**Background**

A robot builder leases out heavy handling and welding arms and pays for their repairs itself. For the main joints it needs a precision reduction gearbox that also carries the arm. A servo motor with its own brake drives it from the rear, along the centre. The motor, the input piece on its shaft, the mounting screws and the grease come with the robot.

The maker has foundries and forges to call on, sheet, plastics and rubber suppliers, machining, gear cutting, heat treatment, grinding, and the usual stockists.

**Goals**

- 1,568 N m at 15 r/min, reduction 101:1, from a motor that gives 25 N m continuously up to 2,000 r/min.
- Survive 7,840 N m in an emergency stop.
- Carry a tilting moment of 3,920 N m and a thrust of 14.7 kN.
- Lost motion of 1 arcmin at most, at 3 % of rated torque.
- Bearing life of 6,000 h at the rating.
- Fitters exchange it as one unit and free it from a tight bore without levers. The builder's workshop can rebuild it.
- 5,000 a year.

**Constraints**

- At most 310 mm across, 115 mm long and 30 kg.
- Robot casting: 240 mm H7 bore and twelve M12 screws on a 260 mm circle. Some castings sit in front of the mounting flange, others behind. Those behind have a floor 10 mm down, open inside 210 mm, that must be sealed.
- Driven arm: 110 mm spigot, 3 mm long, and an O-ring of 196.44 x 3.53 mm in its flat face. Its screws lie about three directions 120 degrees apart: M16 on a 145 mm circle at 11 degrees each side; M8 on a 180 mm circle at 0, 20 and 30 degrees each side.
- The motor's input shank is 42 mm thick.
- Grease stays in, and weld dust out, in any mounting position.

**Design reasoning**

**What the joint asks of the gears**

At an assumed efficiency of 75 %, the input needs 1568 / (101 x 0.75) = 20.7 N m at 1,515 r/min. The motor gives 25 N m.

The emergency stop is five times the rating, so it sizes the load path. One arcmin at a radius of 100 mm is 0.029 mm, so backlash matters as much as strength.

**Reaching 101:1 inside a 240 mm bore**

Bearings and a housing wall leave room for a gear ring of about 200 mm.

| Option | Sized at the limits | Result |
|---|---|---|
| Two planetary stages of about 10:1 | Last sun 22 mm, 12 teeth, 30 mm wide. 784 N m / (3 x 11 mm) = 23.8 kN a mesh, or 430 MPa before a form factor near 3 | Little margin, and 0.06 mm of backlash at that sun is 0.06 / 11 / 10 rad = 1.9 arcmin at the output |
| One cycloidal stage | 101 lobes in 102 pins, 6.2 mm apart; discs orbit 1,500 times a minute | Pins near 3 mm, fast orbit |
| Spur stage, then cycloidal stage | 12 to 30 teeth, then 39 lobes in 40 pins: 1 + 40 x 30/12 = 101 | Chosen; pins 15.7 mm apart, 585 orbits a minute |

**Forty pins and a 2 mm throw**

The pins are 8 mm thick on a 200 mm circle. With a throw of 2.5 mm, the path of the pin centres would come to a cusp (2.5 x 40 = 100 mm). The throw is 2 mm.

Two discs, each 15.9 mm wide, run in opposite phase, so their side forces largely cancel. A lobe root lies a quarter pitch off the crank bores, so one disc design serves both places, the second turned over.

**Three cranks around the input shank**

The spur stage, module 2.5, puts the cranks 52.5 mm from the centre. In an emergency stop each disc carries 3,920 N m. At its worst angle a crank takes 3920 / (3 x 0.0525) = 24.9 kN from the torque and 3920 / (3 x 0.080) = 16.3 kN from the pins' side push. With their radial push the estimate is 43 kN.

The roller cages hold 61 kN, a safety of 1.4. Two cranks would load the same cages with 43 x 3 / 2 = 64.5 kN, more than they hold. The tapered bearings take an estimated 31 kN against 40 kN, a safety of 1.3.

Larger bearings do not fit. A 50 mm cup leaves 4.5 mm of wall to the 46 mm centre bore, and 3.0 mm at its circlip groove. A 55 mm cup with a 58 mm groove would leave 0.5 mm. Moving the cranks out needs larger gears, and the gear pockets already come within 5.5 mm of the sealed rim.

**A carrier that passes through the discs**

Three posts reach through windows in the discs. The gap is 3 mm: 2 mm for the throw and 1 mm to spare. The posts are cast on the output flange, which leaves one bolted joint, at the support flange.

Half of the emergency torque, 3,920 N m, crosses that joint. Six M14 screws at 205 N m give about 205 / (0.2 x 0.014) = 73 kN each. Friction at 0.14 then holds 6 x 73 x 0.14 x 0.066 = 4.0 kN m. That is barely enough alone, so three 12 mm taper pins add an estimated 2.8 kN m.

**Carrying the arm**

Two angular contact ball bearings, 180 x 215 mm, sit either side of the discs. Back to back, their 40 degree contact lines meet the axis 50 + 2 x 98.75 x tan 40 = 216 mm apart. Face to face the distance would be 116 mm. The tilting moment then loads each with 3920 / 0.216 = 18 kN.

The outer rings also keep the pins in. A ground shim sets the preload.

**Materials and processes at 5,000 a year**

| Piece | Material | Process | What it asks of the shape |
|---|---|---|---|
| Pin housing | Ductile iron | Sand cast, turned, seats ground, grooves bored last | Wheel run-outs at the seats |
| Output flange | Ductile iron | Sand cast with posts, machined | Bearing seats ground with the support flange |
| Support flange | Ductile iron | Sand cast, machined | 3 degrees of draft in the hollows |
| Cycloid disc (2) | 16MnCr5 | Forged, machined, case hardened, ground | Relieved lobe roots |
| Crankshaft (3) | 16MnCr5 | Forged, turned, spline shaped, hardened, ground | Neck for the shaper's run-out |
| Spur gear (3) | 16MnCr5 | Forged, broached, hobbed, hardened, ground | Holes to clock the blank |
| Ring pin (40) | 100Cr6 | Headed, hardened, ground | Plain, chamfered |
| Crank washers and shims (6 each) | O1 | Stamped, hardened, ground | Flat rings |
| Main shim | C45 | Stamped, ground | Flat ring |

Tapered bearings, circlips, screws and the O-ring are standard; the taper pins are a standard size, ordered hardened. Main bearings, roller cages and oil seal are made to order, so the workshop must stock them.

**Where the lost motion goes**

At the output, in arcmin: pins 0.26, rollers 0.13, splines 0.18, gear teeth 0.14, wind-up 0.24. The sum is 0.95. It depends on picking pins, rollers and splines by grade.

**Sealing and cables**

A lip seal with a dust lip runs on the 204 mm rim of the output flange. An O-ring in the housing's rear rebate seals against the casting's floor, squeezed by (5.7 - 4.6) / 5.7 = 19 % if the faces touch. Rear pilot and floor are both 10 mm deep, so their tolerances must be set to let the flange seat and keep the squeeze. The arm's own O-ring seals outside the gear pockets. The input fills the centre, so the robot's cables pass outside.

**Building and rebuilding**

1. Output face down: circlips, shims, tapered bearings, main shim and main bearing go into the output flange, then the housing goes on.
2. Washers, first disc, roller cages and cranks follow. Timing holes in the crank ends set the phase.
3. The pins drop in, then the second disc, its cages, washers and main bearing.
4. The support flange is pinned and screwed. Its tapered bearings, shims and circlips follow.
5. Output face up: gears between circlips, then the oil seal. The O-ring goes in at the rear.

With the arm off, gears and seal can be changed from the front. Four M10 jacking holes push the housing out of a tight casting. Threads in the taper pins draw them out. The carrier halves are ground together and stay a numbered pair, so one half cannot be replaced alone.

**Check against the brief**

| Target | Verdict |
|---|---|
| Ratio 101 | Met |
| 1,568 N m at 15 r/min from the motor | To be tested; 20.7 of 25 N m if efficiency is 75 % |
| 7,840 N m emergency stop | To be tested; lowest crank bearing safety 1.3; the strength of cranks, posts, lobes and pins is still to be worked out |
| Tilt 3,920 N m, thrust 14.7 kN | To be tested; estimated 200 MPa in the support collar's root under the tilt, where the iron yields at 320 MPa. Fatigue there and the main bearings' static load must be calculated before release |
| Lost motion 1 arcmin | To be tested; 0.95 by the sum, which leaves the robot's pinion 0.05 / 0.14 x 0.06 = 0.02 mm of backlash, to be agreed with the builder |
| Life 6,000 h | Missed. One roller cage reaches about 25,000 h and one tapered bearing 18,000 h, but all twelve together about 2,300 h by the plain rating sum. The main bearings' life has yet to be calculated |
| 310 x 115 mm | Met: 280 x 104 mm |
| 30 kg | Met: the pieces add up to about 28 kg |
| Casting, arm and input | Casting and arm met on nominal sizes: 240 mm pilots on both sides of the flange, twelve 13 mm holes on 260 mm, a 110 mm recess 3.5 mm deep, and the arm's screw pattern. Input not shown: the 42 mm shank clears the orbiting discs by only 47/2 - 2 - 42/2 = 0.5 mm, and its run-out and the tolerances must be summed against that |
| Sealing in any position | To be tested; beside the gear pockets the arm's O-ring has a flat band of only 101 - 97 = 4 mm. With a casting in front of the flange, nothing closes the rear yet; the builder must say which part will |
| Exchange and rebuild | Exchange met, as one unit with jacking holes. Rebuild to be tested: tight bearing rings, a paired carrier and special bearings limit it |
| 5,000 a year | Processes chosen for it; capacity to be tested |

The short bearing life is the price of three cranks packed around a 42 mm input. For 6,000 h together, they need (6000 / 2300)^0.3 = 1.33 times their dynamic rating, but rollers 1.33^(9/7) = 1.44 times as long would add 2 x 14 x 0.44 = 12 mm at the cages alone, and only 115 - 104 = 11 mm is left. Release must wait until the builder agrees to a lower rating, or to planned changes of the crank bearings together with the cranks and discs, on which the rollers run directly.

design.py (build123d, millimetres) builds the pieces and their assembly, and ends with product, the parts list, where each made piece names the folder of its shop programs. Its other words: bodies: what moves as one, the first standing still; joins: how the copies of a body hold; joints: a tree, each at 0 in the pose drawn; flexible: thin and springy; loops: pins that close a linkage; couples: gears, screws, belts and cables; order: each copy with the way it comes from, and how far; show: about six seconds of the product at work; stands: false if it is held, hung or bolted down; mounted: what a wall, door or bench holds; part_of: the larger machine; carries: the load of its use; yearly: how many are made in a year; spec: the ratings, loads, sizes and flows of such a product.

FILE: design.py
"""Two-stage cycloidal (RV) reducer for a robot's main joint: 1568 N m at 15 r/min, ratio 101, gear end up."""

import math

from build123d import *


# ---- Heights, from the rear face of the carrier
FACE_Z = 104  # output face
RIM_Z = FACE_Z - 8  # mouth of the housing
MESH_Z = 44  # between the two discs
LAND_W = 32  # pin land between the main bearings
LAND_Z0, LAND_Z1 = MESH_Z - LAND_W / 2, MESH_Z + LAND_W / 2
EDGE = 0.5  # chamfer of edges and holes
LEAD = 1  # lead-in of seats and pilots
RELIEF_W, RELIEF_H = 3, 0.5  # run-out of the grinding wheel at a main bearing's shoulder

# ---- First stage. The motor's pinion is ordered with the motor's bore, and comes up through the centre at installation.
MODULE, PRESSURE_ANGLE = 2.5, 20
GEAR_TEETH, PINION_TEETH = 30, 12
GEAR_SHIFT = -0.3  # the pinion has the opposite shift
GEAR_BACKLASH = 0.06  # the flanks are ground after the quench, true to the spline
GEAR_D = MODULE * (GEAR_TEETH + 2 + 2 * GEAR_SHIFT)
GEAR_W = 9
GEAR_Z = FACE_Z - 5 - GEAR_W
HUB_D, HUB_DEPTH = 30, 2.5
WEB_CIRCLE, WEB_HOLES = 40, (7, 6)  # two pairs; the larger pair clocks the blank for broach and hob
CRANKS = 3
CRANK_R = MODULE * (GEAR_TEETH + PINION_TEETH) / 2
CRANK_START = 90
POST_START = CRANK_START - 180 / CRANKS

# Involute spline, flank centred
SPLINE_MODULE, SPLINE_TEETH, SPLINE_SHIFT = 1.25, 15, 0.2
SPLINE_ANGLE = 25  # ISO 4156 has 30 degrees
SPLINE_D = 20
SPLINE_BORE, SPLINE_MAJOR, SPLINE_PLAY = 17.5, 20.4, 0.02  # in the gear

# ---- Second stage. The lobes are ground after the quench, from the ground crank bores, to within 0.006.
# Pins, rollers and splines are picked by grade. Play at the output, in arcmin: pins 0.26, rollers 0.13, spline 0.18, teeth 0.14, cups and cones none;
# with 0.24 of wind-up at 3 % of the rated torque, lost motion is 0.95.
PINS, PIN_CIRCLE, PIN_D = 40, 200, 8
PIN_PLAY, PIN_L, PIN_EDGE = 0.002, LAND_W - 0.2, 0.6
LOBES = PINS - 1
THROW = 2
LOBE_SHIFT = 0.02  # the lobes are traced from a smaller pin circle with thinner pins: the tips run 0.01 clear
FLANK_PLAY = 0.001  # where the flanks drive
LOBE_INSET = PIN_D / 2 + FLANK_PLAY - LOBE_SHIFT * math.sqrt(1 - (2 * THROW * PINS / PIN_CIRCLE) ** 2)
LOBE_START = CRANK_START + 180 + 90 / LOBES  # a root lies a quarter pitch off the bores, so a disc turned over is in opposite phase
FLANK_FROM = 0.1  # of a pitch from the root; from here to the tip the flank is convex
FOOT_L, ROOT_RELIEF_R = 0.6, 3.5
LOBE_EDGE = 0.4  # lead-in for the pins
DISC_W, DISC_BORE = LAND_W / 2 - 0.1, 47
SPOKE_W, WINDOW_D, WINDOW_CORNER = 62, 164, 11
POST_GAP = 3  # between post and window: the throw, and room for grease
RATED_TORQUE, RATED_THRUST = 1568, 14700  # N m at 15 r/min, and N along the axis
SHOCK_TORQUE, RATED_TILT = 7840, 3920  # N m in an emergency stop, and N m across the axis
EFFICIENCY = 0.75
RATIO = 1 + PINS * GEAR_TEETH / PINION_TEETH  # 101 with the housing held, 100 with the carrier held

# ---- Bought bearings and rings. Main bearings, roller cages and oil seal are special sizes, made to order for this frame.
MAIN_BORE, MAIN_D, MAIN_W, MAIN_OUTER_W = 180, 215, 18, 15  # angular contact
BALLS, BALL_D = 50, 11
MAIN_FIT, OUTER_FIT = 0.03, 0.03  # m5 on the carrier, N7 in the housing
# In an emergency stop a tapered bearing takes 31 kN (C0 40 kN) and a roller cage 43 kN (C0 61 kN); each has an L10 of over 17000 h at the rating.
TAPER_BORE, TAPER_D, TAPER_W, CONE_W, CUP_W = 22, 50, 19.25, 18, 15  # 322/22
TAPER_FIT, CUP_FIT = 0.02, 0.02  # m6 on the journals, N6 in the carrier: both rings are tight
CAGE_BORE, CAGE_D, CAGE_W = 36, 50, LAND_W / 2 - 0.2
ROLLERS, ROLLER_L = 17, 14
CAGE_PLAY = 0.002
CLIP_T, CLIP_GROOVE_D, CLIP_GROOVE_W = 1.2, 19, 1.3  # DIN 471 for a 20 mm shaft
RING_T, RING_GROOVE_D, RING_GROOVE_W = 2, 53, 2.15  # DIN 472 for a 50 mm bore
SEAL_D, SEAL_W, SEAL_FIT = 234, 10, 0.5
O_RING_BORE, O_RING_CORD = 219.3, 5.7  # JIS B 2401 G220

# ---- Washers and shims
WASHER_BORE, WASHER_D, WASHER_T = 22.5, 44, 1
SHIM_BORE, SHIM_D, SHIM_T = 40, 49.5, 1  # ground to the cranks' preload, 0.6 to 1.4 thick
MAIN_SHIM_BORE, MAIN_SHIM_D, MAIN_SHIM_T = 180.6, 196, 2  # ground to the main bearings' preload, 1.8 to 2.7 thick
CONE_AT = LAND_W / 2 + WASHER_T  # from the middle of the discs to each cone
RING_AT = CONE_AT + TAPER_W + SHIM_T  # and to each bore circlip
RING_GROOVE_AT = RING_AT + RING_T - RING_GROOVE_W

# ---- Pin housing
FLANGE_D, FLANGE_T = 280, 22
FLANGE_Z1 = RIM_Z - 60.5
FLANGE_Z0 = FLANGE_Z1 - FLANGE_T
BARREL_D = 239
PILOT_D, PILOT_L = 240, 15  # h7, centres the housing in the robot's casting
REAR_Z = FLANGE_Z0 - 10  # a second pilot on the motor's side
ROOT_R = 0.8
BOLTS, BOLT_CIRCLE, BOLT_HOLE = 12, 260, 13  # ISO 273 fine, for M12
JACKS, JACK_D, JACK_START = 4, 10, 45  # M10 jacking holes
LAND_D = PIN_CIRCLE + 0.6
CLEAR_D = MAIN_D + 3  # the bearings pass it on their way in
REBATE_D, REBATE_DEPTH = 230, 4.6  # JIS B 2406 face seat for G220

# ---- Output flange
FACE_D = 204  # h7; the driven arm's groove for the 196.44 x 3.53 O-ring ends on this diameter
RECESS_D, RECESS_DEPTH = 110, 3.5  # H7, centres the driven arm; the cranks end 1 under its floor, the gears 1.5
POCKET_D, POCKET_DEPTH = 88, 16
WELL_D = 98
CENTRE_D = 46
FUNNEL_D, FUNNEL_H = 49, 6  # leads the pinion in
BIG_D, BIG_CIRCLE, BIG_ANGLES, BIG_DEPTH, BIG_DRILLED = 16, 145, (-11, 11), 24, 30  # M16
SMALL_D, SMALL_CIRCLE, SMALL_ANGLES, SMALL_DEPTH, SMALL_DRILLED = 8, 180, (-30, -20, 0, 20, 30), 14, 18  # M8
SHOULDER_Z = LAND_Z1 + MAIN_W + MAIN_SHIM_T
UNDER_Z, POST_Z = LAND_Z1 + 1, LAND_Z0 - 1  # the carrier's faces stand clear of the discs
PITCH = {8: 1.25, 10: 1.5, 14: 2, 16: 2}  # ISO 261 coarse
DRILL_POINT, HSS_POINT = 140, 118

# ---- Support flange and its fastening. The halves are screwed together, taper pinned, and then all their bearing seats are ground in line;
# they stay a numbered pair, and the pins bring them back to their place.
BACK_D, BACK_H = 184, 2
COLLAR_D, COLLAR_Z = 196, LAND_Z0 - MAIN_W  # takes the lower main bearing's thrust
COLLAR_RELIEF_W, COLLAR_ROOT_R = 4, 1.5  # a rounded run-out, against fatigue
HOLLOW_SPOKE, HOLLOW_D, HOLLOW_CORNER, HOLLOW_DEPTH = 65, 160, 12, 10  # cast hollows that sink the screw heads
HOLLOW_DRAFT, HOLLOW_FILLET = 3, 3
# Half of an emergency stop, 3920 N m, crosses the posts' ends: the screws hold 4000 N m by friction, and the pins 2800 more.
SCREW_D, SCREW_L, SCREW_CIRCLE, SCREW_ANGLES = 14, 35, 132, (-16, 16)
SCREW_HOLE, SEAT_D, SEAT_Z = 15, 23, 15
SCREW_DEPTH, SCREW_DRILLED = 27, 33
DOWEL_D, DOWEL_L, DOWEL_TAPER, DOWEL_CIRCLE = 12, 40, 1 / 50, 108  # ISO 8736
DOWEL_TIP, DOWEL_FIT = POST_Z + DOWEL_L / 2, 0.02  # driven 1 mm past first contact
DOWEL_CORE, DOWEL_END, DOWEL_DRILLED = DOWEL_D - 0.2, DOWEL_TIP + 5, DOWEL_TIP + 8  # a pin at its least size seats 3.5 deeper, and as tight

# ---- Crankshaft; its z = 0 lies between the eccentrics. Journals and throws are ground in one holding, timed from the spline.
CLIP_SEATS = (GEAR_Z - MESH_Z - CLIP_GROOVE_W, GEAR_Z - MESH_Z + GEAR_W - HUB_DEPTH)
CRANK_TOP = FACE_Z - RECESS_DEPTH - 1 - MESH_Z
JOURNAL_END = CONE_AT + CONE_W
JOURNAL_TOP = JOURNAL_END - EDGE + LEAD  # the upper journal carries the whole bore of its cone; its lead-in lies beyond
SPLINE_FROM = CLIP_SEATS[0] - 1.5  # DIN 471 asks 1.5 beyond the groove
NECK_D, NECK_R = 16, 1  # the spline is cut on a gear shaper, whose cutter runs out into this neck
WAIST_D, WAIST_W = 31, 1.5  # relief between the eccentrics
UNDERCUT_D, UNDERCUT_W = 21.4, 1.5  # relief at each journal's shoulder
CENTRE_HOLE, CENTRE_MOUTH, CENTRE_DEPTH = 2.5, 5.3, 5.5  # DIN 332 A2.5
TIMING_D, TIMING_AT, TIMING_DEPTH = 3, (7, 0), 5  # in the short end, in line with the upper throw; it clocks the shaft in making and assembly

# ---- The pose
CRANK_PHASE = 222  # where the upper eccentrics point
HOUSING_TURN = (CRANK_PHASE + LOBES * LOBE_START) / PINS % (360 / PINS)  # the pins, and the bolt holes with them, mesh here
GEAR_STEPS = (-1, -9, -1)  # the spline tooth on which each gear sits
CLIP_TURNS = (265, 240, 305)  # where each gear circlip is open
SEAL_TURN = 14.5

BOTTOM = (Align.CENTER, Align.CENTER, Align.MIN)


def polar(radius, angle):
    return radius * math.cos(math.radians(angle)), radius * math.sin(math.radians(angle))


def on_lands(circle, angles=(0,)):
    """Places on a circle, at the same angles about the middle of each post."""
    return [polar(circle / 2, POST_START + 360 / CRANKS * k + a) for k in range(CRANKS) for a in angles]


CRANK_AT = [polar(CRANK_R, CRANK_START + 360 / CRANKS * k) for k in range(CRANKS)]
BOLT_AT = [polar(BOLT_CIRCLE / 2, 360 / BOLTS * k) for k in range(BOLTS)]
PIN_AT = [polar(PIN_CIRCLE / 2, 360 / PINS * k) for k in range(PINS)]
JACK_AT = [polar(BOLT_CIRCLE / 2, JACK_START + 360 / JACKS * k) for k in range(JACKS)]
BIG_AT = on_lands(BIG_CIRCLE, BIG_ANGLES)
SMALL_AT = on_lands(SMALL_CIRCLE, SMALL_ANGLES)
SCREW_AT = on_lands(SCREW_CIRCLE, SCREW_ANGLES)
DOWEL_AT = on_lands(DOWEL_CIRCLE)
WEB_AT = [[polar(WEB_CIRCLE / 2, 90 * k + a) for a in (0, 180)] for k in range(2)]


def half_section(points, rounds=()):
    """A sketch to revolve about z, from (radius, z) corners; a third number chamfers that corner, and rounds lists (radius, z, fillet)."""
    with BuildSketch() as sketch:
        with BuildLine():
            Polyline([p[:2] for p in points], close=True)
        make_face()
        for r, z, size in (p for p in points if len(p) == 3):
            chamfer(sketch.vertices().sort_by_distance((r, z, 0))[0], size)
        for r, z, size in rounds:
            fillet(sketch.vertices().sort_by_distance((r, z, 0))[0], size)
    return Plane.XZ * sketch.sketch


def cut_round(places, points, rounds=()):
    """Takes a turned shape, given as (radius, z) from the axis back to the axis, out of the part at each place."""
    tool = Solid.revolve(half_section(points, rounds).face(), 360, Axis.Z)
    with Locations(*places):
        add(tool, mode=Mode.SUBTRACT)


def through_hole(d, z0, z1, edge=EDGE):
    """The half section of a through hole with both mouths chamfered."""
    return [(0, z0), (d / 2 + edge, z0), (d / 2, z0 + edge), (d / 2, z1 - edge), (d / 2 + edge, z1), (0, z1)]


def blind_hole(d, z, way, depth, drilled, core=None, edge=EDGE, angle=DRILL_POINT):
    """The half section of a blind hole that enters the face at z: chamfer, full size, core drill and its point."""
    core = core or d - PITCH[d]
    point = core / 2 / math.tan(math.radians(angle / 2))
    steps = [(0, 0), (d / 2 + edge, 0), (d / 2, edge), (d / 2, depth), (core / 2, depth), (core / 2, drilled), (0, drilled + point)]
    return [(r, z + way * h) for r, h in steps]


def dowel_bore(z):
    """The radius of a taper pin's hole at that height."""
    return (DOWEL_D - DOWEL_FIT + (DOWEL_TIP - z) * DOWEL_TAPER) / 2


def dowel_hole():
    """The half section of a taper pin's hole, from a hollow's floor through the support flange into a post."""
    mouth, point = dowel_bore(HOLLOW_DEPTH), DOWEL_CORE / 2 / math.tan(math.radians(DRILL_POINT / 2))
    return [(0, HOLLOW_DEPTH), (mouth + EDGE, HOLLOW_DEPTH), (mouth, HOLLOW_DEPTH + EDGE), (dowel_bore(DOWEL_END), DOWEL_END),
            (DOWEL_CORE / 2, DOWEL_END), (DOWEL_CORE / 2, DOWEL_DRILLED), (0, DOWEL_DRILLED + point)]


def sector(spoke, d, corner):
    """What lies between two neighbouring spokes and inside a circle, about +x, with round corners."""
    apex = spoke / 2 / math.sin(math.pi / CRANKS)
    spread = 180 / CRANKS - math.degrees(math.asin(spoke / d))
    with BuildSketch() as sketch:
        with BuildLine():
            Polyline(polar(d / 2, spread), (apex, 0), polar(d / 2, -spread))
            ThreePointArc(polar(d / 2, -spread), (d / 2, 0), polar(d / 2, spread))
        make_face()
        fillet(sketch.vertices(), corner)
    return sketch.sketch


def window_outline():
    return sector(SPOKE_W, WINDOW_D, WINDOW_CORNER)


def post_outline():
    return sector(SPOKE_W + 2 * POST_GAP, WINDOW_D - 2 * POST_GAP, WINDOW_CORNER - POST_GAP)


def tooth_half_angle(r, module, teeth, angle, shift, backlash):
    """Half the angle that an involute tooth spans at radius r, in degrees."""
    alpha = math.radians(angle)
    roll = math.acos(min(module * teeth / 2 * math.cos(alpha) / r, 1))
    thickness = module * (math.pi / 2 + 2 * shift * math.tan(alpha)) - backlash
    return math.degrees(thickness / (module * teeth) + math.tan(alpha) - alpha - math.tan(roll) + roll)


def toothed(module, teeth, angle, shift, backlash, tip_d, root_d, fillet_h=0):
    """An involute outline with a tooth on +x. Over fillet_h the flank sweeps round into the root."""
    start = root_d / 2 + fillet_h
    flank = [(r, tooth_half_angle(r, module, teeth, angle, shift, backlash)) for r in (start + (tip_d / 2 - start) * k / 4 for k in range(5))]
    foot = min(flank[0][1] + math.degrees(0.85 * fillet_h / start), 170 / teeth)
    with BuildSketch() as sketch:
        with BuildLine():
            for k in range(teeth):
                middle = 360 / teeth * k
                for side in (-1, 1):
                    edge = Spline([polar(r, middle + side * a) for r, a in flank])
                    if fillet_h:
                        TangentArc(edge @ 0, polar(root_d / 2, middle + side * foot), tangent=-(edge % 0))
                RadiusArc(polar(tip_d / 2, middle - flank[-1][1]), polar(tip_d / 2, middle + flank[-1][1]), -tip_d / 2)
                RadiusArc(polar(root_d / 2, middle + foot), polar(root_d / 2, middle + 360 / teeth - foot), -root_d / 2)
        make_face()
    return sketch.sketch


def hobbed(module, teeth, angle, shift, backlash, tip_d, fillet_h):
    return toothed(module, teeth, angle, shift, backlash, tip_d, module * (teeth - 2.5 + 2 * shift), fillet_h)


def spline_bore():
    return toothed(SPLINE_MODULE, SPLINE_TEETH, SPLINE_ANGLE, SPLINE_SHIFT, -SPLINE_PLAY, SPLINE_MAJOR, SPLINE_BORE)


def lobe_point(t, inset=LOBE_INSET):
    """The curve that the pins' centres trace on a disc, moved inward by inset; t counts lobes from a root. Gives the point and its tangent."""
    a, radius = 2 * math.pi * t / LOBES, PIN_CIRCLE / 2 - LOBE_SHIFT
    centre = Vector(math.cos(a), math.sin(a)) * radius - Vector(math.cos(PINS * a), math.sin(PINS * a)) * THROW
    along = (Vector(-math.sin(a), math.cos(a)) * radius - Vector(-math.sin(PINS * a), math.cos(PINS * a)) * THROW * PINS).normalized()
    return (centre + Vector(-along.Y, along.X) * inset).rotate(Axis.Z, LOBE_START), along.rotate(Axis.Z, LOBE_START)


def lobe_foot(k, way):
    """Where the flank on one side (way = 1 or -1) of root k runs out into its relief."""
    point, along = lobe_point(k + way * FLANK_FROM)
    return point - along * way * FOOT_L


def root_centre(k):
    """The centre of the relief in root k."""
    left, right = lobe_foot(k, 1), lobe_foot(k, -1)
    middle = (left + right) / 2
    return middle + middle.normalized() * math.sqrt(ROOT_RELIEF_R ** 2 - (left - middle).length ** 2)


def make_pin_housing():
    seat, clear = (MAIN_D - OUTER_FIT) / 2, CLEAR_D / 2
    low, high = LAND_Z0 - MAIN_OUTER_W - LEAD, LAND_Z1 + MAIN_OUTER_W + LEAD
    step = (PILOT_D - BARREL_D) / 2
    with BuildPart() as housing:
        revolve(half_section([
            # outside: rear pilot, flange, front pilot, barrel
            (PILOT_D / 2, REAR_Z, LEAD), (PILOT_D / 2, FLANGE_Z0), (FLANGE_D / 2, FLANGE_Z0, LEAD), (FLANGE_D / 2, FLANGE_Z1, LEAD),
            (PILOT_D / 2, FLANGE_Z1), (PILOT_D / 2, FLANGE_Z1 + PILOT_L), (BARREL_D / 2, FLANGE_Z1 + PILOT_L + step), (BARREL_D / 2, RIM_Z, EDGE),
            # inside: seal bore, upper seat, pin land, lower seat, O-ring rebate
            (SEAL_D / 2, RIM_Z, EDGE), (SEAL_D / 2, RIM_Z - SEAL_W), (clear, RIM_Z - SEAL_W, EDGE), (clear, high + clear - seat), (seat, high),
            (seat, LAND_Z1 + RELIEF_W), (seat + RELIEF_H, LAND_Z1 + RELIEF_W), (seat + RELIEF_H, LAND_Z1), (LAND_D / 2, LAND_Z1),
            (LAND_D / 2, LAND_Z0), (seat + RELIEF_H, LAND_Z0), (seat + RELIEF_H, LAND_Z0 - RELIEF_W), (seat, LAND_Z0 - RELIEF_W),
            (seat, low), (clear, low - clear + seat), (clear, REAR_Z + REBATE_DEPTH, EDGE), (REBATE_D / 2, REAR_Z + REBATE_DEPTH), (REBATE_D / 2, REAR_Z, EDGE),
        ], rounds=[(PILOT_D / 2, z, ROOT_R) for z in (FLANGE_Z0, FLANGE_Z1)]))
        # pin grooves, with a lead-in at each end
        cut_round(PIN_AT, through_hole(PIN_D, LAND_Z0, LAND_Z1))
        cut_round(BOLT_AT, through_hole(BOLT_HOLE, FLANGE_Z0, FLANGE_Z1))
        cut_round(JACK_AT, through_hole(JACK_D, FLANGE_Z0, FLANGE_Z1, EDGE / 2))
    return housing.part


def crank_bore(inner_z, outer_z):
    """The half section of a cup's seat, with its circlip groove, from the face at the discs to the outer face."""
    way, r = math.copysign(1, outer_z - inner_z), (TAPER_D - CUP_FIT) / 2
    near, far = (MESH_Z + way * (RING_GROOVE_AT + w) for w in (0, RING_GROOVE_W))
    return [(0, inner_z), (r + EDGE, inner_z), (r, inner_z + way * EDGE), (r, near), (RING_GROOVE_D / 2, near), (RING_GROOVE_D / 2, far), (r, far),
            (r, outer_z - way * EDGE), (r + EDGE, outer_z), (0, outer_z)]


def make_output_flange():
    seat, floor = (MAIN_BORE + MAIN_FIT) / 2, FACE_Z - POCKET_DEPTH
    with BuildPart() as flange:
        revolve(half_section([
            (CENTRE_D / 2, UNDER_Z + FUNNEL_H), (FUNNEL_D / 2, UNDER_Z), (seat, UNDER_Z, LEAD), (seat, SHOULDER_Z - RELIEF_W), (seat - RELIEF_H, SHOULDER_Z - RELIEF_W),
            (seat - RELIEF_H, SHOULDER_Z), (FACE_D / 2, SHOULDER_Z, EDGE), (FACE_D / 2, FACE_Z, LEAD),
            (RECESS_D / 2, FACE_Z, EDGE), (RECESS_D / 2, FACE_Z - RECESS_DEPTH), (WELL_D / 2, FACE_Z - RECESS_DEPTH), (WELL_D / 2, floor), (CENTRE_D / 2, floor),
        ]))
        # posts that reach through the discs
        with BuildSketch(Plane.XY.offset(POST_Z)):
            with PolarLocations(0, CRANKS, POST_START):
                add(post_outline())
        extrude(amount=UNDER_Z - POST_Z)
        # gear pockets and crank bores
        cut_round(CRANK_AT, [(0, floor), (POCKET_D / 2, floor), (POCKET_D / 2, FACE_Z - EDGE), (POCKET_D / 2 + EDGE, FACE_Z), (0, FACE_Z)])
        cut_round(CRANK_AT, crank_bore(UNDER_Z, floor))
        # threads for the driven arm
        cut_round(BIG_AT, blind_hole(BIG_D, FACE_Z, -1, BIG_DEPTH, BIG_DRILLED, edge=EDGE / 2))
        cut_round(SMALL_AT, blind_hole(SMALL_D, FACE_Z, -1, SMALL_DEPTH, SMALL_DRILLED, edge=EDGE / 2))
        # threads and taper holes in the posts
        cut_round(SCREW_AT, blind_hole(SCREW_D, POST_Z, 1, SCREW_DEPTH, SCREW_DRILLED))
        cut_round(DOWEL_AT, dowel_hole())
    return flange.part


def hollow(proud=0):
    """One cast hollow of the support flange, about +x; proud carries it on past the rear face."""
    lean = proud * math.tan(math.radians(HOLLOW_DRAFT))
    with BuildPart() as tool:
        extrude(Pos(0, 0, -proud) * sector(HOLLOW_SPOKE - 2 * lean, HOLLOW_D + 2 * lean, HOLLOW_CORNER + lean), amount=HOLLOW_DEPTH + proud, dir=(0, 0, 1), taper=HOLLOW_DRAFT)
        fillet(tool.edges().group_by(Axis.Z)[-1], HOLLOW_FILLET)
    return tool.part


def make_support_flange():
    seat = (MAIN_BORE + MAIN_FIT) / 2
    root, sunk = seat - RELIEF_H, hollow()
    with BuildPart() as flange:
        revolve(half_section([
            (CENTRE_D / 2, 0, LEAD), (BACK_D / 2, 0, EDGE), (BACK_D / 2, BACK_H), (COLLAR_D / 2, BACK_H, EDGE), (COLLAR_D / 2, COLLAR_Z, EDGE),
            (root, COLLAR_Z), (root, COLLAR_Z + COLLAR_RELIEF_W - COLLAR_ROOT_R), (seat, COLLAR_Z + COLLAR_RELIEF_W), (seat, POST_Z, LEAD), (CENTRE_D / 2, POST_Z, LEAD),
        ], rounds=[(BACK_D / 2, BACK_H, ROOT_R), (root, COLLAR_Z, COLLAR_ROOT_R)]))
        with PolarLocations(0, CRANKS, POST_START):
            add(sunk, mode=Mode.SUBTRACT)
        cut_round(CRANK_AT, crank_bore(POST_Z, 0))
        # spot-faced screw holes, and the taper pins' holes
        cut_round(SCREW_AT, [(0, 0), (SEAT_D / 2, 0), (SEAT_D / 2, SEAT_Z), (SCREW_HOLE / 2 + EDGE, SEAT_Z), (SCREW_HOLE / 2, SEAT_Z + EDGE), (SCREW_HOLE / 2, POST_Z), (0, POST_Z)])
        cut_round(DOWEL_AT, dowel_hole())
    return flange.part


def make_cycloid_disc():
    steps = [FLANK_FROM, 0.125, 0.155, 0.19, 0.23, 0.28, 0.34, 0.41]
    steps += [0.5] + [1 - t for t in reversed(steps)]
    with BuildPart() as disc:
        with BuildSketch():
            with BuildLine():
                for k in range(LOBES):
                    RadiusArc(lobe_foot(k, -1), lobe_foot(k, 1), ROOT_RELIEF_R)
                    lobe = Spline([lobe_point(k + t)[0] for t in steps], tangents=[lobe_point(k + t)[1] for t in (steps[0], steps[-1])], tangent_scalars=(1, 1))
                    Line(lobe_foot(k, 1), lobe @ 0)
                    Line(lobe @ 1, lobe_foot(k + 1, -1))
            make_face()
        extrude(amount=DISC_W / 2, both=True)
        chamfer(disc.faces().filter_by(Plane.XY).edges(), LOBE_EDGE)
        # windows for the posts
        with BuildSketch():
            with PolarLocations(0, CRANKS, POST_START):
                add(window_outline())
        extrude(amount=DISC_W, both=True, mode=Mode.SUBTRACT)
        cut_round([(0, 0)], through_hole(DISC_BORE, -DISC_W / 2, DISC_W / 2, LEAD))
        cut_round(CRANK_AT, through_hole(CAGE_D, -DISC_W / 2, DISC_W / 2))
    return disc.part


def make_ring_pin():
    with BuildPart() as pin:
        Cylinder((PIN_D - PIN_PLAY) / 2, PIN_L)
        chamfer(pin.edges().filter_by(GeomType.CIRCLE), PIN_EDGE)
    return pin.part


def make_crankshaft():
    journal, under, shoulder = (TAPER_BORE + TAPER_FIT) / 2, UNDERCUT_D / 2, LAND_W / 2
    cone = (CENTRE_MOUTH - CENTRE_HOLE) / 2 / math.tan(math.radians(30))
    point = CENTRE_HOLE / 2 / math.tan(math.radians(DRILL_POINT / 2))
    grooves = [p for z in CLIP_SEATS for p in ((SPLINE_D / 2, z), (CLIP_GROOVE_D / 2, z), (CLIP_GROOVE_D / 2, z + CLIP_GROOVE_W), (SPLINE_D / 2, z + CLIP_GROOVE_W))]
    with BuildPart() as crank:
        revolve(half_section([
            (0, -JOURNAL_END), (journal, -JOURNAL_END, LEAD), (journal, -shoulder - UNDERCUT_W), (under, -shoulder - UNDERCUT_W), (under, -shoulder),
            (WAIST_D / 2, -shoulder), (WAIST_D / 2, shoulder), (under, shoulder), (under, shoulder + UNDERCUT_W), (journal, shoulder + UNDERCUT_W),
            (journal, JOURNAL_TOP, LEAD), (NECK_D / 2, JOURNAL_TOP), (NECK_D / 2, SPLINE_FROM), (SPLINE_D / 2, SPLINE_FROM), *grooves,
            (SPLINE_D / 2, CRANK_TOP, EDGE), (0, CRANK_TOP),
        ], rounds=[(NECK_D / 2, z, NECK_R) for z in (JOURNAL_TOP, SPLINE_FROM)]))
        # spline; a tooth lies on the upper throw
        with BuildSketch(Plane.XY.offset(SPLINE_FROM - NECK_R)):
            Circle(SPLINE_D)
            add(hobbed(SPLINE_MODULE, SPLINE_TEETH, SPLINE_ANGLE, SPLINE_SHIFT, 0, SPLINE_D + 0.4, 0.55), mode=Mode.SUBTRACT)
        extrude(amount=CRANK_TOP - SPLINE_FROM + NECK_R, mode=Mode.SUBTRACT)
        # two opposed eccentrics, on which the rollers run
        for way in (1, -1):
            r = (CAGE_BORE - CAGE_PLAY) / 2
            section = half_section([(0, way * WAIST_W / 2), (r, way * WAIST_W / 2), (r, way * shoulder, EDGE), (0, way * shoulder)])
            revolve(Pos(way * THROW, 0) * section, Axis((way * THROW, 0, 0), (0, 0, 1)))
        # centre holes
        for end, way in ((CRANK_TOP, -1), (-JOURNAL_END, 1)):
            steps = [(0, 0), (CENTRE_MOUTH / 2, 0), (CENTRE_HOLE / 2, cone), (CENTRE_HOLE / 2, CENTRE_DEPTH), (0, CENTRE_DEPTH + point)]
            cut_round([(0, 0)], [(r, end + way * h) for r, h in steps])
        cut_round([TIMING_AT], blind_hole(TIMING_D, -JOURNAL_END, 1, TIMING_DEPTH, TIMING_DEPTH + 0.5, core=TIMING_D - 0.1, edge=EDGE / 2, angle=HSS_POINT))
    return crank.part


def make_spur_gear():
    floor = GEAR_W - HUB_DEPTH
    with BuildPart() as gear:
        extrude(hobbed(MODULE, GEAR_TEETH, PRESSURE_ANGLE, GEAR_SHIFT, GEAR_BACKLASH, GEAR_D, 1.6), amount=GEAR_W, dir=(0, 0, 1))
        # the recess sinks the circlip
        cut_round([(0, 0)], [(0, floor), (HUB_D / 2, floor), (HUB_D / 2, GEAR_W - EDGE), (HUB_D / 2 + EDGE, GEAR_W), (0, GEAR_W)], rounds=[(HUB_D / 2, floor, ROOT_R)])
        cut_round([(0, 0)], through_hole(SPLINE_BORE, 0, floor))
        extrude(spline_bore(), amount=floor, dir=(0, 0, 1), mode=Mode.SUBTRACT)
        for d, places in zip(WEB_HOLES, WEB_AT):
            cut_round(places, through_hole(d, 0, GEAR_W, EDGE / 2))
    return gear.part


def flat_ring(bore, d, thickness):
    with BuildPart() as ring:
        with BuildSketch():
            Circle(d / 2)
            Circle(bore / 2, mode=Mode.SUBTRACT)
        extrude(amount=thickness)
    return ring.part


def make_crank_washer():
    return flat_ring(WASHER_BORE, WASHER_D, WASHER_T)


def make_crank_shim():
    return flat_ring(SHIM_BORE, SHIM_D, SHIM_T)


def make_main_shim():
    return flat_ring(MAIN_SHIM_BORE, MAIN_SHIM_D, MAIN_SHIM_T)


# ---- Bought parts. A bearing's z = 0 is the face that looks toward the discs.
BALL_R, BALL_Z = (MAIN_BORE + MAIN_D) / 4, MAIN_W / 2


def raceway(radius):
    with BuildSketch(Plane.XZ) as sketch:
        with Locations((BALL_R, BALL_Z)):
            Circle(radius)
    return sketch.sketch


def make_main_outer_ring():
    thick, thin = LAND_D / 2, BALL_R + BALL_D / 2 - 0.3
    with BuildPart() as ring:
        revolve(half_section([(thick, 0), (MAIN_D / 2, 0, LEAD), (MAIN_D / 2, MAIN_OUTER_W, EDGE), (thin, MAIN_OUTER_W), (thin, BALL_Z), (thick, BALL_Z)]))
        revolve(raceway(BALL_D / 2 + 0.05), mode=Mode.SUBTRACT)
    return ring.part


def make_main_inner_ring():
    """The inner ring with its balls and their cage."""
    thick, thin = BALL_R - 0.5, BALL_R - BALL_D / 2 + 0.7
    with BuildPart() as ring:
        revolve(half_section([(MAIN_BORE / 2, 0, EDGE), (thin, 0), (thin, BALL_Z), (thick, BALL_Z), (thick, MAIN_W), (MAIN_BORE / 2, MAIN_W, LEAD)]))
        revolve(raceway(BALL_D / 2 - 0.3), mode=Mode.SUBTRACT)
        revolve(half_section([(BALL_R + r, BALL_Z + z) for r, z in ((-3.5, -7.5), (-1, -7.5), (-1, -4), (3.5, 3), (3.5, 7.5), (1, 7.5), (1, 4), (-3.5, -3))]))
        with Locations((0, 0, BALL_Z)), PolarLocations(BALL_R, BALLS):
            Sphere(BALL_D / 2, rotation=(90, 0, 0))
    return ring.part


CUP_RACE, CUP_ANGLE = 20.8, 14  # the cup's raceway at half its width


def make_taper_cup():
    flare = CUP_W / 2 * math.tan(math.radians(CUP_ANGLE))
    with BuildPart() as cup:
        revolve(half_section([(CUP_RACE + flare, TAPER_W - CUP_W), (TAPER_D / 2, TAPER_W - CUP_W, EDGE), (TAPER_D / 2, TAPER_W, EDGE), (CUP_RACE - flare, TAPER_W)]))
    return cup.part


def make_taper_cone():
    """The cone with its tapered rollers and their cage."""
    rollers, mean_d, length, half_angle, middle = 15, 6.2, 12.5, 2, 10.3
    race = CUP_RACE + (TAPER_W - CUP_W / 2 - middle) * math.tan(math.radians(CUP_ANGLE))
    centre = race - (mean_d / 2 + 0.05) / math.cos(math.radians(CUP_ANGLE))
    swell = length / 2 * math.tan(math.radians(half_angle))
    with BuildPart() as cone:
        revolve(half_section([(TAPER_BORE / 2, 0, EDGE), (18.3, 0), (18.3, 4), (16.1, 3.5), (13.95, 15.9), (14.9, 16.1), (14.9, CONE_W), (TAPER_BORE / 2, CONE_W, EDGE)]))
        revolve(half_section([(20.3, 3), (21.1, 3.2), (17.9, 17.9), (17.1, 17.7)]))
        with Locations((0, 0, middle)), PolarLocations(centre, rollers):
            Cone(mean_d / 2 + swell, mean_d / 2 - swell, length, rotation=(0, half_angle - CUP_ANGLE, 0))
    return cone.part


def make_roller_cage():
    pitch, roller = (CAGE_BORE + CAGE_D) / 4, (CAGE_D - CAGE_BORE) / 2
    with BuildPart() as cage:
        Cylinder(pitch + roller / 3, CAGE_W)
        Cylinder(pitch - roller / 3, CAGE_W, mode=Mode.SUBTRACT)
        with PolarLocations(pitch, ROLLERS):
            Cylinder(roller / 2, ROLLER_L)
    return cage.part


def make_gear_circlip():
    """DIN 471, as it sits in its groove, open toward +x."""
    r, back, lug, eye, gap = CLIP_GROOVE_D / 2, 2.6, 4, 2, 2
    with BuildPart() as clip:
        with BuildSketch() as sketch:
            with Locations((-0.5, 0)):
                Circle(r + back - 0.5)
            with PolarLocations(r + lug / 2 - 0.1, 2, -15, 60):
                Circle(lug / 2 + 0.15)
                Circle(eye / 2, mode=Mode.SUBTRACT)
            Circle(r, mode=Mode.SUBTRACT)
            Rectangle(2 * r, gap, align=(Align.MIN, Align.CENTER), mode=Mode.SUBTRACT)
        extrude(amount=CLIP_T)
    return clip.part


def make_bore_circlip():
    """DIN 472, as it sits in its groove, open toward +x."""
    r, back, lug, eye, gap = RING_GROOVE_D / 2, 4.6, 6.5, 2.5, 10
    with BuildPart() as clip:
        with BuildSketch():
            Circle(r)
            with Locations((0.9, 0)):
                Circle(r - back + 0.9, mode=Mode.SUBTRACT)
            with PolarLocations(r - lug / 2 - 0.1, 2, -20, 80):
                Circle(lug / 2 - 0.1)
                Circle(eye / 2, mode=Mode.SUBTRACT)
            Rectangle(2 * r, gap, align=(Align.MIN, Align.CENTER), mode=Mode.SUBTRACT)
        extrude(amount=RING_T)
    return clip.part


def make_oil_seal():
    """Rubber over a steel case, with a sprung lip and a dust lip; z = 0 is its open side."""
    shaft, rim = FACE_D / 2, (SEAL_D + SEAL_FIT) / 2
    band, recesses, recess_angle, recess_depth = (108, 111.8), 12, 8, 0.8
    with BuildPart() as seal:
        revolve(half_section([
            (rim - 2.5, 0), (rim, 0, EDGE), (rim, SEAL_W, LEAD), (rim - 4.7, SEAL_W), (rim - 5, SEAL_W - 0.3), (shaft + 3.5, SEAL_W - 0.3),
            (shaft + 3, SEAL_W - 1), (shaft, SEAL_W - 0.5), (shaft, SEAL_W - 1), (shaft + 2, SEAL_W - 3), (shaft - 0.3, 2.8), (shaft + 1.2, 1),
            (shaft + 4.5, 1), (shaft + 4.5, 4), (shaft + 3.5, 5), (shaft + 4.5, SEAL_W - 3), (rim - 2.5, SEAL_W - 3),
        ]))
        notch = half_section([(band[0], SEAL_W + 1), (band[0], SEAL_W - recess_depth), (band[1], SEAL_W - recess_depth), (band[1], SEAL_W + 1)])
        with PolarLocations(0, recesses, -recess_angle / 2):
            add(Solid.revolve(notch.face(), recess_angle, Axis.Z), mode=Mode.SUBTRACT)
    return seal.part


def make_o_ring():
    with BuildPart() as ring:
        Torus((O_RING_BORE + O_RING_CORD) / 2, O_RING_CORD / 2)
    return ring.part


def make_carrier_screw():
    head_d, key, socket = 21, 12, 7.7
    with BuildPart() as screw:
        revolve(half_section([(0, -SCREW_L), (SCREW_D / 2, -SCREW_L, 0.6), (SCREW_D / 2, 0), (head_d / 2, 0), (head_d / 2, SCREW_D, 1.3), (0, SCREW_D)]))
        with BuildSketch(Plane.XY.offset(SCREW_D)):
            RegularPolygon(key / 2, 6, major_radius=False)
        extrude(amount=-socket, mode=Mode.SUBTRACT)
    return screw.part


def make_dowel():
    """A taper pin, z = 0 at its small end, with an M8 thread in the large end to draw it by."""
    thread, depth, drilled = 8, 12, 16
    with BuildPart() as dowel:
        revolve(half_section([(0, 0), (DOWEL_D / 2, 0, LEAD), ((DOWEL_D + DOWEL_L * DOWEL_TAPER) / 2, -DOWEL_L, EDGE), (0, -DOWEL_L)]))
        cut_round([(0, 0)], blind_hole(thread, -DOWEL_L, 1, depth, drilled))
    return dowel.part


def side(k, distance, at=(0, 0)):
    """A place at that distance from the middle of the discs, looking away from them: k = 0 above, k = 1 below."""
    return Pos(*at, MESH_Z) * Rot(0, 180 * k, 0) * Pos(0, 0, distance)


def eccentric(k, at=(0, 0)):
    """A point of the upper (k = 0) or lower (k = 1) disc."""
    x, y = polar(THROW, CRANK_PHASE + 180 * k)
    return [at[0] + x, at[1] + y, MESH_Z + LAND_W / 4 * (1 - 2 * k)]

if __name__ == "__main__":
    disc, pin, crank, gear = make_cycloid_disc(), make_ring_pin(), make_crankshaft(), make_spur_gear()
    outer, inner, cup, cone, cage = make_main_outer_ring(), make_main_inner_ring(), make_taper_cup(), make_taper_cone(), make_roller_cage()
    washer, shim, bore_clip, gear_clip = make_crank_washer(), make_crank_shim(), make_bore_circlip(), make_gear_circlip()
    screw, dowel = make_carrier_screw(), make_dowel()
    ends = [(k, at) for k in range(2) for at in CRANK_AT]
    assembly = Compound(children=[
        Rot(0, 0, HOUSING_TURN) * make_pin_housing(),  # Pin housing-1
        Location() * make_output_flange(),  # Output flange-1
        Location() * make_support_flange(),  # Support flange-1
        *[Pos(*eccentric(k)) * Rot(0, 180 * k, 0) * disc for k in range(2)],  # Cycloid disc
        *[Pos(*polar(PIN_CIRCLE / 2, HOUSING_TURN + 360 / PINS * k), MESH_Z) * pin for k in range(PINS)],  # Ring pin
        *[Pos(*at, MESH_Z) * Rot(0, 0, CRANK_PHASE) * crank for at in CRANK_AT],  # Crankshaft
        *[Pos(*at, GEAR_Z) * Rot(0, 0, CRANK_PHASE + 360 / SPLINE_TEETH * step) * gear for at, step in zip(CRANK_AT, GEAR_STEPS)],  # Spur gear
        *[Pos(*at, MESH_Z + z) * Rot(0, 0, turn) * gear_clip for z in (CLIP_SEATS[0] + CLIP_GROOVE_W - CLIP_T, CLIP_SEATS[1]) for at, turn in zip(CRANK_AT, CLIP_TURNS)],  # Gear circlip
        *[Pos(*eccentric(k, at)) * cage for k, at in ends],  # Roller cage
        *[side(k, LAND_W / 2, at) * washer for k, at in ends],  # Crank washer
        *[side(k, CONE_AT, at) * cone for k, at in ends],  # Taper cone
        *[side(k, CONE_AT, at) * cup for k, at in ends],  # Taper cup
        *[side(k, CONE_AT + TAPER_W, at) * shim for k, at in ends],  # Crank shim
        *[side(k, RING_AT, at) * bore_clip for k, at in ends],  # Bore circlip
        *[side(k, LAND_W / 2) * outer for k in range(2)],  # Main outer ring
        *[side(k, LAND_W / 2) * inner for k in range(2)],  # Main inner ring
        Pos(0, 0, SHOULDER_Z - MAIN_SHIM_T) * make_main_shim(),  # Main shim-1
        *[Pos(*at, SEAT_Z) * Rot(180, 0, 0) * screw for at in SCREW_AT],  # Carrier screw
        *[Pos(*at, DOWEL_TIP) * dowel for at in DOWEL_AT],  # Dowel
        Pos(0, 0, RIM_Z - SEAL_W) * Rot(0, 0, SEAL_TURN) * make_oil_seal(),  # Oil seal-1
        Pos(0, 0, REAR_Z + REBATE_DEPTH - O_RING_CORD / 2) * make_o_ring(),  # Housing O-ring-1
    ])


def copies(name, *numbers):
    return [f"{name}-{n}" for n in numbers]


def put(names, way, travel):
    return {"put": names, "from": [0, 0, way], "travel": travel}


UP = [0, 0, 1]
UPPER, LOWER = range(1, CRANKS + 1), range(CRANKS + 1, 2 * CRANKS + 1)  # the copies on each side of the discs
BOTH = [*UPPER, *LOWER]
MAIN_BEARING = f"angular contact ball bearing {MAIN_BORE} x {MAIN_D} x {MAIN_W}, 40 deg, width 0/-0.1"
TAPER_BEARING = f"tapered roller bearing 322/22, {TAPER_BORE} x {TAPER_D} x {TAPER_W}"
IRON = "ductile iron"  # EN-GJS-500-7
CASE_STEEL = "case-hardening steel 16MnCr5"
STRIP = "tool steel O1"

product = {
    "name": f"Two-stage cycloidal (RV) reducer, {RATED_TORQUE} N m, ratio {RATIO:g}",
    "yearly": 5000,
    "part_of": "industrial robot's main joint",
    "stands": False,
    "mounted": ["Pin housing-1"],
    "pieces": {
        "Pin housing": {"folder": "pin_housing", "material": IRON, "finish": "bright steel"},
        "Output flange": {"folder": "output_flange", "material": IRON, "finish": "bright steel"},
        "Support flange": {"folder": "support_flange", "material": IRON, "finish": "bright steel"},
        "Cycloid disc": {"folder": "cycloid_disc", "material": CASE_STEEL, "finish": "bright steel"},
        "Ring pin": {"folder": "ring_pin", "material": "bearing steel 100Cr6", "finish": "bright steel"},
        "Crankshaft": {"folder": "crankshaft", "material": CASE_STEEL, "finish": "bright steel"},
        "Spur gear": {"folder": "spur_gear", "material": CASE_STEEL, "finish": "bright steel"},
        "Crank washer": {"folder": "crank_washer", "material": STRIP, "finish": "bright steel"},
        "Crank shim": {"folder": "crank_shim", "material": STRIP, "finish": "bright steel"},
        "Main shim": {"folder": "main_shim", "material": "steel C45", "finish": "bright steel"},
        "Main outer ring": {"bought": MAIN_BEARING, "material": "bearing steel 100Cr6", "finish": "bright steel", "grams": 360},
        "Main inner ring": {"bought": MAIN_BEARING, "material": "bearing steel 100Cr6", "finish": "bright steel", "grams": 700},
        "Taper cup": {"bought": TAPER_BEARING, "material": "bearing steel 100Cr6", "finish": "bright steel", "grams": 70},
        "Taper cone": {"bought": TAPER_BEARING, "material": "bearing steel 100Cr6", "finish": "bright steel", "grams": 105},
        "Roller cage": {"bought": f"needle roller and cage bearing {CAGE_BORE} x {CAGE_D} x {CAGE_W:g}, graded rollers", "material": "bearing steel 100Cr6", "finish": "bright steel", "grams": 84},
        "Gear circlip": {"bought": "circlip DIN 471 20 x 1.2", "material": "spring steel", "finish": "steel", "grams": 1.3, "flexible": True},
        "Bore circlip": {"bought": "circlip DIN 472 50 x 2", "material": "spring steel", "finish": "blackened steel", "grams": 7.3, "flexible": True},
        "Carrier screw": {"bought": f"ISO4762 M{SCREW_D}x{SCREW_L}", "finish": "blackened steel"},  # class 12.9, set with threadlocker at 205 N m
        "Dowel": {"bought": f"taper pin ISO 8736 {DOWEL_D} x {DOWEL_L} with internal thread, hardened and ground", "material": "bearing steel 100Cr6", "finish": "bright steel", "grams": 32},
        "Oil seal": {"bought": f"radial shaft seal {FACE_D} x {SEAL_D} x {SEAL_W} NBR, with dust lip", "material": "rubber NBR", "finish": "#38383a rubber", "grams": 170},
        "Housing O-ring": {"bought": f"ORING {O_RING_BORE}x{O_RING_CORD}", "material": "rubber NBR", "finish": "black rubber"},
    },
    "bodies": {
        "housing": ["Pin housing-1", *copies("Ring pin", *range(1, PINS + 1)), *copies("Main outer ring", 1, 2), "Oil seal-1", "Housing O-ring-1"],
        "carrier": ["Output flange-1", "Support flange-1", "Main shim-1", *copies("Main inner ring", 1, 2), *copies("Carrier screw", *BOTH), *copies("Dowel", *UPPER),
                    *copies("Taper cup", *BOTH), *copies("Crank shim", *BOTH), *copies("Bore circlip", *BOTH)],
        **{f"crank {n}": [f"Crankshaft-{n}", f"Spur gear-{n}", *(c for name in ("Gear circlip", "Crank washer", "Taper cone") for c in copies(name, n, n + CRANKS))] for n in UPPER},
        "upper disc": ["Cycloid disc-1", *copies("Roller cage", *UPPER)],
        "lower disc": ["Cycloid disc-2", *copies("Roller cage", *LOWER)],
    },
    "joins": [
        *[[f"Main outer ring-{n}", "Pin housing-1", "press"] for n in (1, 2)],
        ["Main inner ring-1", "Output flange-1", "press"],
        ["Main inner ring-2", "Support flange-1", "press"],
        ["Oil seal-1", "Pin housing-1", "press"],
        ["Housing O-ring-1", "Pin housing-1", "press"],  # it clings to its rebate until the robot's casting squeezes it by 19 %
        *[[f"Dowel-{n}", half, "press"] for n in UPPER for half in ("Output flange-1", "Support flange-1")],
        *[[f"Taper cup-{n}", "Output flange-1" if n in UPPER else "Support flange-1", "press"] for n in BOTH],
        *[[f"Taper cone-{n + k}", f"Crankshaft-{n}", "press"] for n in UPPER for k in (0, CRANKS)],
    ],
    "joints": [
        {"name": "Output", "type": "hinge", "on": "housing", "moves": "carrier", "at": [0, 0, MESH_Z], "axis": UP},
        *[{"name": f"crank {n}", "type": "hinge", "on": "carrier", "moves": f"crank {n}", "at": [*at, MESH_Z], "axis": UP} for n, at in zip(UPPER, CRANK_AT)],
        *[{"name": name, "type": "hinge", "on": "crank 1", "moves": name, "at": eccentric(k, CRANK_AT[0]), "axis": UP} for k, name in enumerate(("upper disc", "lower disc"))],
    ],
    "loops": [{"between": [name, f"crank {n}"], "at": eccentric(k, CRANK_AT[n - 1]), "axis": UP} for k, name in enumerate(("upper disc", "lower disc")) for n in UPPER[1:]],
    # 39 lobes in 40 pins: each crank turns 40 times backwards in the carrier for one output turn.
    "couples": [{"follows": "output", "drive": "crank 1", "ratio": -1 / PINS, "between": ["Cycloid disc-1", "Ring pin-30"]}],
    "order": [
        {"put": ["Output flange-1"]},
        put(copies("Bore circlip", *UPPER), 1, 30),
        put(copies("Crank shim", *UPPER), -1, 60),
        *[put([f"Taper cup-{n}", f"Taper cone-{n}"], -1, 60) for n in UPPER],
        put(["Main shim-1"], -1, 60),
        put(["Main outer ring-1", "Main inner ring-1"], -1, 60),
        put(["Pin housing-1"], -1, 75),
        put(copies("Crank washer", *UPPER), -1, 65),
        put(["Cycloid disc-1"], -1, 65),
        put(copies("Roller cage", *UPPER), -1, 65),
        put(copies("Crankshaft", *UPPER), -1, 100),
        # The bench clocks the housing by a jacking hole and the cranks by their timing holes. The first disc then keeps each pin upright,
        # and the second floats in over the pins before its cages centre it.
        put(copies("Ring pin", *range(1, PINS + 1)), -1, 65),
        put(["Cycloid disc-2"], -1, 50),
        put(copies("Roller cage", *LOWER), -1, 50),
        put(copies("Crank washer", *LOWER), -1, 35),
        put(["Main outer ring-2", "Main inner ring-2"], -1, 35),
        put(["Support flange-1"], -1, 35),
        put(copies("Dowel", *UPPER), -1, 55),
        put(copies("Carrier screw", *BOTH), -1, 55),
        *[put([f"Taper cup-{n}", f"Taper cone-{n}"], -1, 40) for n in LOWER],
        put(copies("Crank shim", *LOWER), -1, 25),
        put(copies("Bore circlip", *LOWER), -1, 25),
        put(copies("Gear circlip", *UPPER), 1, 25),
        put(copies("Spur gear", *UPPER), 1, 25),
        put(copies("Gear circlip", *LOWER), 1, 15),
        put(["Oil seal-1"], 1, 25),
        put(["Housing O-ring-1"], -1, 15),
    ],
    "show": [{"move": {"crank 1": -360}, "seconds": 1.5}, {"move": {"crank 1": -120 * PINS}, "seconds": 4.5, "steady": True}],
    "carries": [{"on": ["Output flange-1"], "newtons": RATED_THRUST}],
    "spec": {
        "size": [FLANGE_D, FLANGE_D, FACE_Z],
        "grams": 26400,
        "mates": [["Pin housing-1", f"PCD {BOLT_CIRCLE}"], ["Output flange-1", f"PCD {BIG_CIRCLE}"], ["Output flange-1", f"PCD {SMALL_CIRCLE}"]],
        "work": [{"drive": "crank 1", "by": "motor", "out": "output", "travel": 360 / PINS, "newtons": 1000 * RATED_TORQUE, "rated": 1000 * RATED_TORQUE / PINS / EFFICIENCY}],
        "loads": [{"joint": "output", "newton_metres": SHOCK_TORQUE},
                  {"on": "Output flange-1", "newtons": RATED_TILT, "way": [1, 0, 0], "at": [0, 0, MESH_Z + 1000]}],  # on a driven arm of 1 m
    },
}
